**Hand-over note: ferrule for thick-insulated 1.5 mm² cable**

I visited a wholesaler who supplies control-panel builders. Their fitters wire short-circuit-proof single-core cable into screw, spring and push-in terminals. The conductor is an ordinary 1.5 mm², but the insulation is so thick that it won't enter a normal ferrule, so bare strands are left showing. They want an insulated wire end ferrule that takes this cable and is crimped with the tools the fitters already own.

**It must fit**
- Stranded copper, 1.5 mm², IEC 60228 class 2, 5 or 6; the bundle is about 1.6 mm across.
- Insulation 5.5 to 6.5 mm across, covered for at least 4 mm.
- Crimp tools and terminals for DIN 46228-4: 8 mm of bare pin with a 0.15 mm wall. Crimped, it must pass gauge A1 of IEC 60947-1, which is 2.4 mm wide.

**Room**
- Terminals sit at 10 mm centres: 9 mm across at most.
- Wire ducts are close: 20 mm long at most.

**Use**
- Strands must go in at the first push, with none folding back. They push on the metal with up to 5 N.
- Fitters hold the ferrule's insulated end to push the pin home; the terminal pushes back with up to 10 N.
- The crimped wire must hold a 40 N pull for 60 s.
- 17.5 A continuous.
- −40 to 105 °C, inside dry cabinets.
- Halogen-free, and black, the standard's colour for this size.

**Business**
- 5 million a year.
- Works cost of 3 US cents each or less. It is sold in bags and used once, so price decides the order.

# The design

## What the thick cable changes

The pin is ordinary; the trouble lies behind it. A 6.5 mm cable has to lead into a bore for a 1.6 mm bundle, within 20 mm of length, and no strand may meet an edge on the way.

The load cases are:

- **Forwards, 5 N:** entering strands push the metal towards the tip.
- **Backwards, 10 N:** the terminal pushes on the tip while the fitter holds the ferrule's insulated end.
- **Pull, 40 N:** this runs from wire through crimp to terminal, inside the bare pin. The insulating piece takes no share.

The standard takes 8 mm of the length, which leaves 12 mm for everything behind the pin.

## Getting from 6.5 mm to 1.8 mm without an edge

I use two pieces: a metal sleeve and a plastic collar. The main choices are these.

| Question | Option | Result |
|---|---|---|
| Cable stop | Flat shoulder | Leaves a ledge about 1.8 mm wide facing the strands. Loses |
| | **Funnel, 40° from the axis** | Stops every cable size and gathers the strands. Takes 2.1 mm of length, which is there |
| Sleeve's inner end | Plain cut | Its edge faces the strands, and only friction resists the 5 N. Loses |
| | **Flare at the funnel's angle** | Continues the funnel in metal and is a positive stop |
| Joining | Collar moulded onto the sleeve | Five million sleeves a year to load into moulds that must seal on a soft 0.15 mm wall. Loses on cost |
| | **Collar moulded alone, sleeve pressed in** | Each piece runs at its own pace |
| Mouth | Straight 7.0 mm bore | With a 0.7 mm wall it is 8.4 mm across, and a 6.5 mm cable has 0.25 mm a side of play. Loses |
| | **Entry cone to a closer pocket** | 8.0 mm across, and the cable is guided |

The collar's length adds up from the mouth:

- 4.54 mm to where a 6.5 mm cable stops
- 2.13 mm of funnel to the flare's rim
- 0.72 mm of flare
- 2.1 mm of nose round the tube

That makes 9.5 mm, and 17.5 mm with the pin. A 30° funnel would be gentler but about 1 mm longer.

## The sleeve: soft where it is crimped

The bore is 1.8 mm, which leaves 0.1 mm a side round the bundle. The standard's ordinary pin has 1.7 mm; I take the extra for easier entry into a ferrule whose strands the fitter can't see. With the 0.15 mm wall the tube is 2.1 mm outside.

Copper suits both the current and the crimp. The wall adds π/4 × (2.1² − 1.8²) = 0.92 mm² to the wire's 1.5 mm², so the pin carries 17.5 / 2.42 = 7.2 A/mm², against 11.7 in the wire alone. Brass would conduct far less and resist the crimp more. Tin keeps the contact faces from oxidising.

The flare opens the tube from 2.1 to 3.0 mm, or 43%. That is about as much as soft copper takes in one stroke. The root has a 0.6 mm radius outside and 0.75 mm inside, so the wall stays even round the bend. The rim is coined to a short cylinder that fits a recess in the collar.

## The collar: stop one way, grip the other

**Forwards**, the flare lies on a conical seat. Outside the root radius, the projected area in contact is π × (1.46² − 1.19²) = 2.2 mm², so 5 N gives 2.2 N/mm², which is little for polypropylene: it yields at about 30 N/mm².

**Backwards**, only grip holds. The hole is 2.02 mm for the 2.1 mm tube, and its straight part is 1.83 mm long. The area is π × 2.02 × 1.83 = 11.6 mm². At a friction coefficient of 0.25, 10 N needs 10 / (0.25 × 11.6) = 3.4 N/mm² of contact pressure. The hole's tolerance is +0.01/−0.07 mm, so that slim tube is gripped too.

The rim's recess is 2.92 mm for a 3.0 mm rim. That adds some grip and leaves no gap round the rim. The plastic stretches, so up to 0.04 mm of the rim's face may show, which is far less than a strand's thickness. The funnel and the flare's inside meet at 2.92 mm on one cone.

**Round the cable**, the mouth is 7.0 mm and narrows within 1 mm to a pocket of 6.6 mm, which tapers to 6.54 mm. The wall is 0.5 mm at the mouth and 0.69 mm along the pocket.

**The nose** is a cone at about 45°. A square-ended collar would have 2.9 mm of solid plastic round the hole, which would cool slowly and sink.

For the plastic, PVC fails on halogens. Polyamide 66 is stiffer when hot, but it costs more and changes size with moisture, which would disturb the grip. The cost aim settles it for polypropylene.

## Making five million of each

| Piece | Material | Process | What it asks of the shape |
|---|---|---|---|
| Sleeve | Copper ETP, annealed, 105 HV or less; tinned | Drawn tube cut to length, flared in one stroke, tumbled, barrel tinned | One wall thickness, a root radius, both ends open for the plating bath |
| Collar | Polypropylene, black | Injection moulding, many cavities, straight pull | Bore that only narrows from the mouth, 0.5° draft on skirt and pocket, parting at the mouth |

Deep drawing the sleeve from strip would harden the length that is crimped, and it would need annealing afterwards. Drawn tube arrives soft, and only the hidden flare is worked.

One stepped core pin forms the whole inside of the collar, and a plate strips the collar off it. The grip hole and the rim recess have no draft, but they are only 1.83 and 0.23 mm long. The melt enters at the shoulder, the thickest place at about 2 mm, and runs on to the thin mouth.

Nothing is bought in finished, and there is no glue.

## Putting them together

1. Cut, flare, tumble and tin the sleeve.
2. Mould the collar and set it mouth up in a nest.
3. Drop the sleeve through the mouth, plain end first. The seat's cone and its 0.6 mm radius lead it into the hole.
4. Press it with a pin whose pilot fills the bore, so that the soft tube can't buckle, until the flare seats. The seat sets the 8 mm of bare pin.
5. Check bare length and open bore; crimp and pull samples.

Both pieces are round, so neither needs turning to an angle.

## Check against the brief

| Target | Verdict |
|---|---|
| Bare pin 8 mm, wall 0.15 mm | Met: 8.0 and 0.15 mm. The bore is 0.1 mm over the standard's ordinary pin, so the fitters' crimp tools are to be tried on it |
| Gauge A1, 2.4 mm wide | To be tested after crimping; the tube is 2.1 mm before |
| 9 mm across, 20 mm long | Met: 8.0 and 17.5 mm |
| Insulation 5.5 to 6.5 mm, covered 4 mm | Met for the thinnest, 5.14 mm deep. To be tested for the thickest: 4.54 mm deep at nominal sizes, but with hardly any play, so the pocket must change first |
| No strand folds back | To be tested; the funnel runs flush into the flare |
| 5 N forwards | Met: 2.2 N/mm² on the seat, against about 30 at yield |
| 10 N backwards | To be tested; I estimate 28 N after creep, but only 12 N at the loosest fit |
| 40 N pull | To be tested with the crimp; 40 / 0.92 = 43.5 N/mm² if the tube wall carries it alone |
| 17.5 A | To be tested for heating; 7.2 A/mm² in the pin |
| −40 to 105 °C | To be tested: creep of the grip when hot, cracking of the stretched nose when cold. The grade, not yet chosen, must be heat-stabilised and tough in the cold |
| Halogen-free, black | Black: met. Polypropylene itself has no halogen; the grade's additives must be declared free of it too |
| 3 cents at 5 million a year | Not costed; quotes for both pieces and the pressing are needed before release. Served by two pieces, polypropylene, a straight-pull mould and a press fit. The sleeve needs an automatic cutter and flarer: on a general saw and press I estimate 16 cents for it alone |

The weak spots still open:

- **Backward grip** has the thinnest margin, because polypropylene creeps. If aged samples slip under 10 N, the nose must be longer; 2.5 mm of length is free.
- **The flare** is near the copper's limit, so first samples must be examined for splits. If there are any, the rim must be smaller.
- **The thickest cable** has only 0.02 mm a side at the pocket's end. Moulded size and oval cable matter there: a pocket 0.05 mm small is down to 6.5 mm at 3.9 mm deep, short of the 4 mm. It must be widened, for which 1 mm across is free.
- **Strip length** isn't the same for all cables. At 13 mm, a 6.5 mm cable ends flush with the tip, but a 5.5 mm cable stands 0.64 mm proud. Cable under 5.8 mm should be stripped to 12.5 mm.
- **Wall thickness** varies. The shoulder may sink slightly, and the nose ends in a land only 0.19 mm wide that must fill cleanly.
- **The 0.7 mm wall** suits ordinary moulding. A thin-wall mould could make the collar slimmer.

design.py (build123d, millimetres) builds the pieces and their assembly, and ends with product, the parts list, where each made piece names the folder of its shop programs. Its other words: bodies: what moves as one, the first standing still; joins: how the copies of a body hold; order: each copy with the way it comes from, and how far; yearly: how many are made in a year; spec: the ratings, loads, sizes and flows of such a product; tolerances: datums, sizes and fits that matter, by piece.

FILE: design.py
"""Insulated wire end ferrule for 1.5 mm2 stranded copper, with a wide collar for thick insulation."""

from math import radians, sin, tan

from build123d import *


LENGTH = 17.5
CONTACT = 8  # bare tube for crimp die and terminal, DIN 46228-4

# Sleeve: for a 1.5 mm2 conductor, IEC 60228 class 2, 5 or 6; crimped, it passes gauge A1 of IEC 60947-1
BORE_D = 1.8
WALL = 0.15  # DIN 46228-4
BURIED = 2.1  # straight tube inside the nose
FLARE_D = 3
FLARE_ANGLE = 40  # from the axis, for flare and funnel
FLARE_ROOT = 0.6  # radius where tube and flare meet

# Collar: for 1.5 mm2 short-circuit-proof cable, which seats 4.5 deep or more up to 6.5 across
MOUTH_D = 7
LEAD_IN = 1  # depth of the mouth's entry cone
POCKET_D = 6.6  # behind the entry cone
SKIRT_WALL = 0.7
SKIRT_H = 6.8
DRAFT = 0.5  # of skirt and pocket
NOSE_D = 2.4
GRIP = 0.08  # interference on the tube and on the flare's rim


def slope(angle):
    return tan(radians(angle))


def on_flare(d, depth=0):
    """The point (r, z) at diameter d on the cone that lies depth inside the flare's outside; z from the throat."""
    return d / 2, (TUBE_D - d) / 2 / slope(FLARE_ANGLE) - depth / sin(radians(FLARE_ANGLE))


TUBE_D = BORE_D + 2 * WALL
TUBE_H = CONTACT + BURIED
COLLAR_D = POCKET_D + 2 * SKIRT_WALL
COLLAR_H = LENGTH - CONTACT
HOLE_D = TUBE_D - GRIP
RECESS_D = FLARE_D - GRIP
THROAT_Z = COLLAR_H - BURIED  # where the tube's outside meets the flare's
RIM_Z = on_flare(RECESS_D, WALL)[1]  # where the funnel meets the flare's inside, from the throat


def corner(sketch, point):
    """The corner of a section at that point."""
    return sketch.vertices().sort_by_distance((*point, 0))[0]


def make_sleeve():
    """Tinned copper tube with a flare that gathers the strands. The origin is at the throat."""
    with BuildPart() as sleeve:
        with BuildSketch(Plane.XZ) as wall:
            Polygon(
                (TUBE_D / 2, TUBE_H), (BORE_D / 2, TUBE_H), on_flare(BORE_D, WALL), on_flare(RECESS_D, WALL),
                (FLARE_D / 2, RIM_Z), on_flare(FLARE_D), on_flare(TUBE_D), align=None)
            fillet(corner(wall, on_flare(TUBE_D)), FLARE_ROOT)
            fillet(corner(wall, on_flare(BORE_D, WALL)), FLARE_ROOT + WALL)
        revolve(axis=Axis.Z)
    return sleeve.part


def make_collar():
    """Insulating skirt, and a nose that grips the sleeve. The origin is in the middle of the mouth."""
    apex_z = THROAT_Z + on_flare(0, WALL)[1]
    pocket_h = ((apex_z - LEAD_IN) * slope(FLARE_ANGLE) - POCKET_D / 2) / (slope(FLARE_ANGLE) - slope(DRAFT))
    with BuildPart() as collar:
        # Skirt and conical nose
        with BuildSketch(Plane.XZ):
            Polygon(
                (0, 0), (COLLAR_D / 2, 0), (COLLAR_D / 2 - SKIRT_H * slope(DRAFT), SKIRT_H),
                (NOSE_D / 2, COLLAR_H), (0, COLLAR_H), align=None)
        revolve(axis=Axis.Z)
        # Entry cone, cable pocket, and a funnel that stops the insulation and runs flush into the flare
        with BuildSketch(Plane.XZ):
            Polygon(
                (0, 0), (MOUTH_D / 2, 0), (POCKET_D / 2, LEAD_IN),
                (POCKET_D / 2 - pocket_h * slope(DRAFT), LEAD_IN + pocket_h), (0, apex_z), align=None)
        revolve(axis=Axis.Z, mode=Mode.SUBTRACT)
        # A recess that hides the flare's rim from the strands, the flare's seat, and the hole that grips
        with BuildSketch(Plane.XZ.shift_origin((0, 0, THROAT_Z))) as seat:
            Polygon(
                (0, BURIED), (0, RIM_Z), (RECESS_D / 2, RIM_Z), on_flare(RECESS_D),
                on_flare(HOLE_D), (HOLE_D / 2, BURIED), align=None)
            fillet(corner(seat, on_flare(HOLE_D)), FLARE_ROOT)
        revolve(axis=Axis.Z, mode=Mode.SUBTRACT)
    return collar.part


if __name__ == "__main__":
    assembly = Compound(children=[
        Location((0, 0, 0)) * make_collar(),  # Collar-1
        Location((0, 0, THROAT_Z)) * make_sleeve(),  # Sleeve-1
    ])

product = {
    "name": "Insulated wire end ferrule",
    "yearly": 5_000_000,
    "pieces": {
        "Collar": {"folder": "collar", "material": "PP", "finish": "black plastic"},
        # From annealed tube, 105 HV or less, so that it crimps; only the hidden flare is cold worked
        "Sleeve": {"folder": "sleeve", "material": "copper ETP", "finish": "tin"},
    },
    "bodies": {"ferrule": ["Collar-1", "Sleeve-1"]},
    "joins": [["Sleeve-1", "Collar-1", "press"]],
    "order": [
        {"put": ["Collar-1"]},  # mouth up in a nest
        {"put": ["Sleeve-1"], "from": [0, 0, -1], "travel": LENGTH},  # tip first through the mouth, until the flare seats
    ],
    "tolerances": {  # so that the nose grips the slimmest drawn tube too
        "Collar": {"features": [{"at": [HOLE_D / 2, 0, COLLAR_H - BURIED / 2], "size": [-0.07, 0.01]}]},
    },
    "spec": {
        "size": [COLLAR_D, COLLAR_D, LENGTH],
        "grams": 0.24,
        # A ferrule has no rating of its own: these are a 1.5 mm2 terminal connection's, IEC 60947-7-1
        "volts": 1000, "amps": 17.5, "hz": 50, "ka": 0.18, "watts_lost": 0.06,
        "celsius": [-40, 105],
        "mates": [
            ["Sleeve-1", "ferrule pin DIN 46228-4, 1.5 mm2 x 8", [0, 0, LENGTH], [0, 0, 1]],
            ["Sleeve-1", "conductor bore IEC 60228, 1.5 mm2", [0, 0, THROAT_Z], [0, 0, -1]],
            ["Collar-1", "cable entry, 1.5 mm2 short-circuit-proof", [0, 0, 0], [0, 0, -1]],
        ],
        # The wire's rated pull of 40 N passes from crimp to terminal within the bare tube, and spares the collar
        "loads": [
            {"on": "Sleeve-1", "newtons": 5, "way": [0, 0, 1], "at": [0, 0, THROAT_Z]},  # the entering strands
            {"on": "Sleeve-1", "newtons": 10, "way": [0, 0, -1], "at": [0, 0, LENGTH]},  # pushed home by its collar
        ],
    },
}
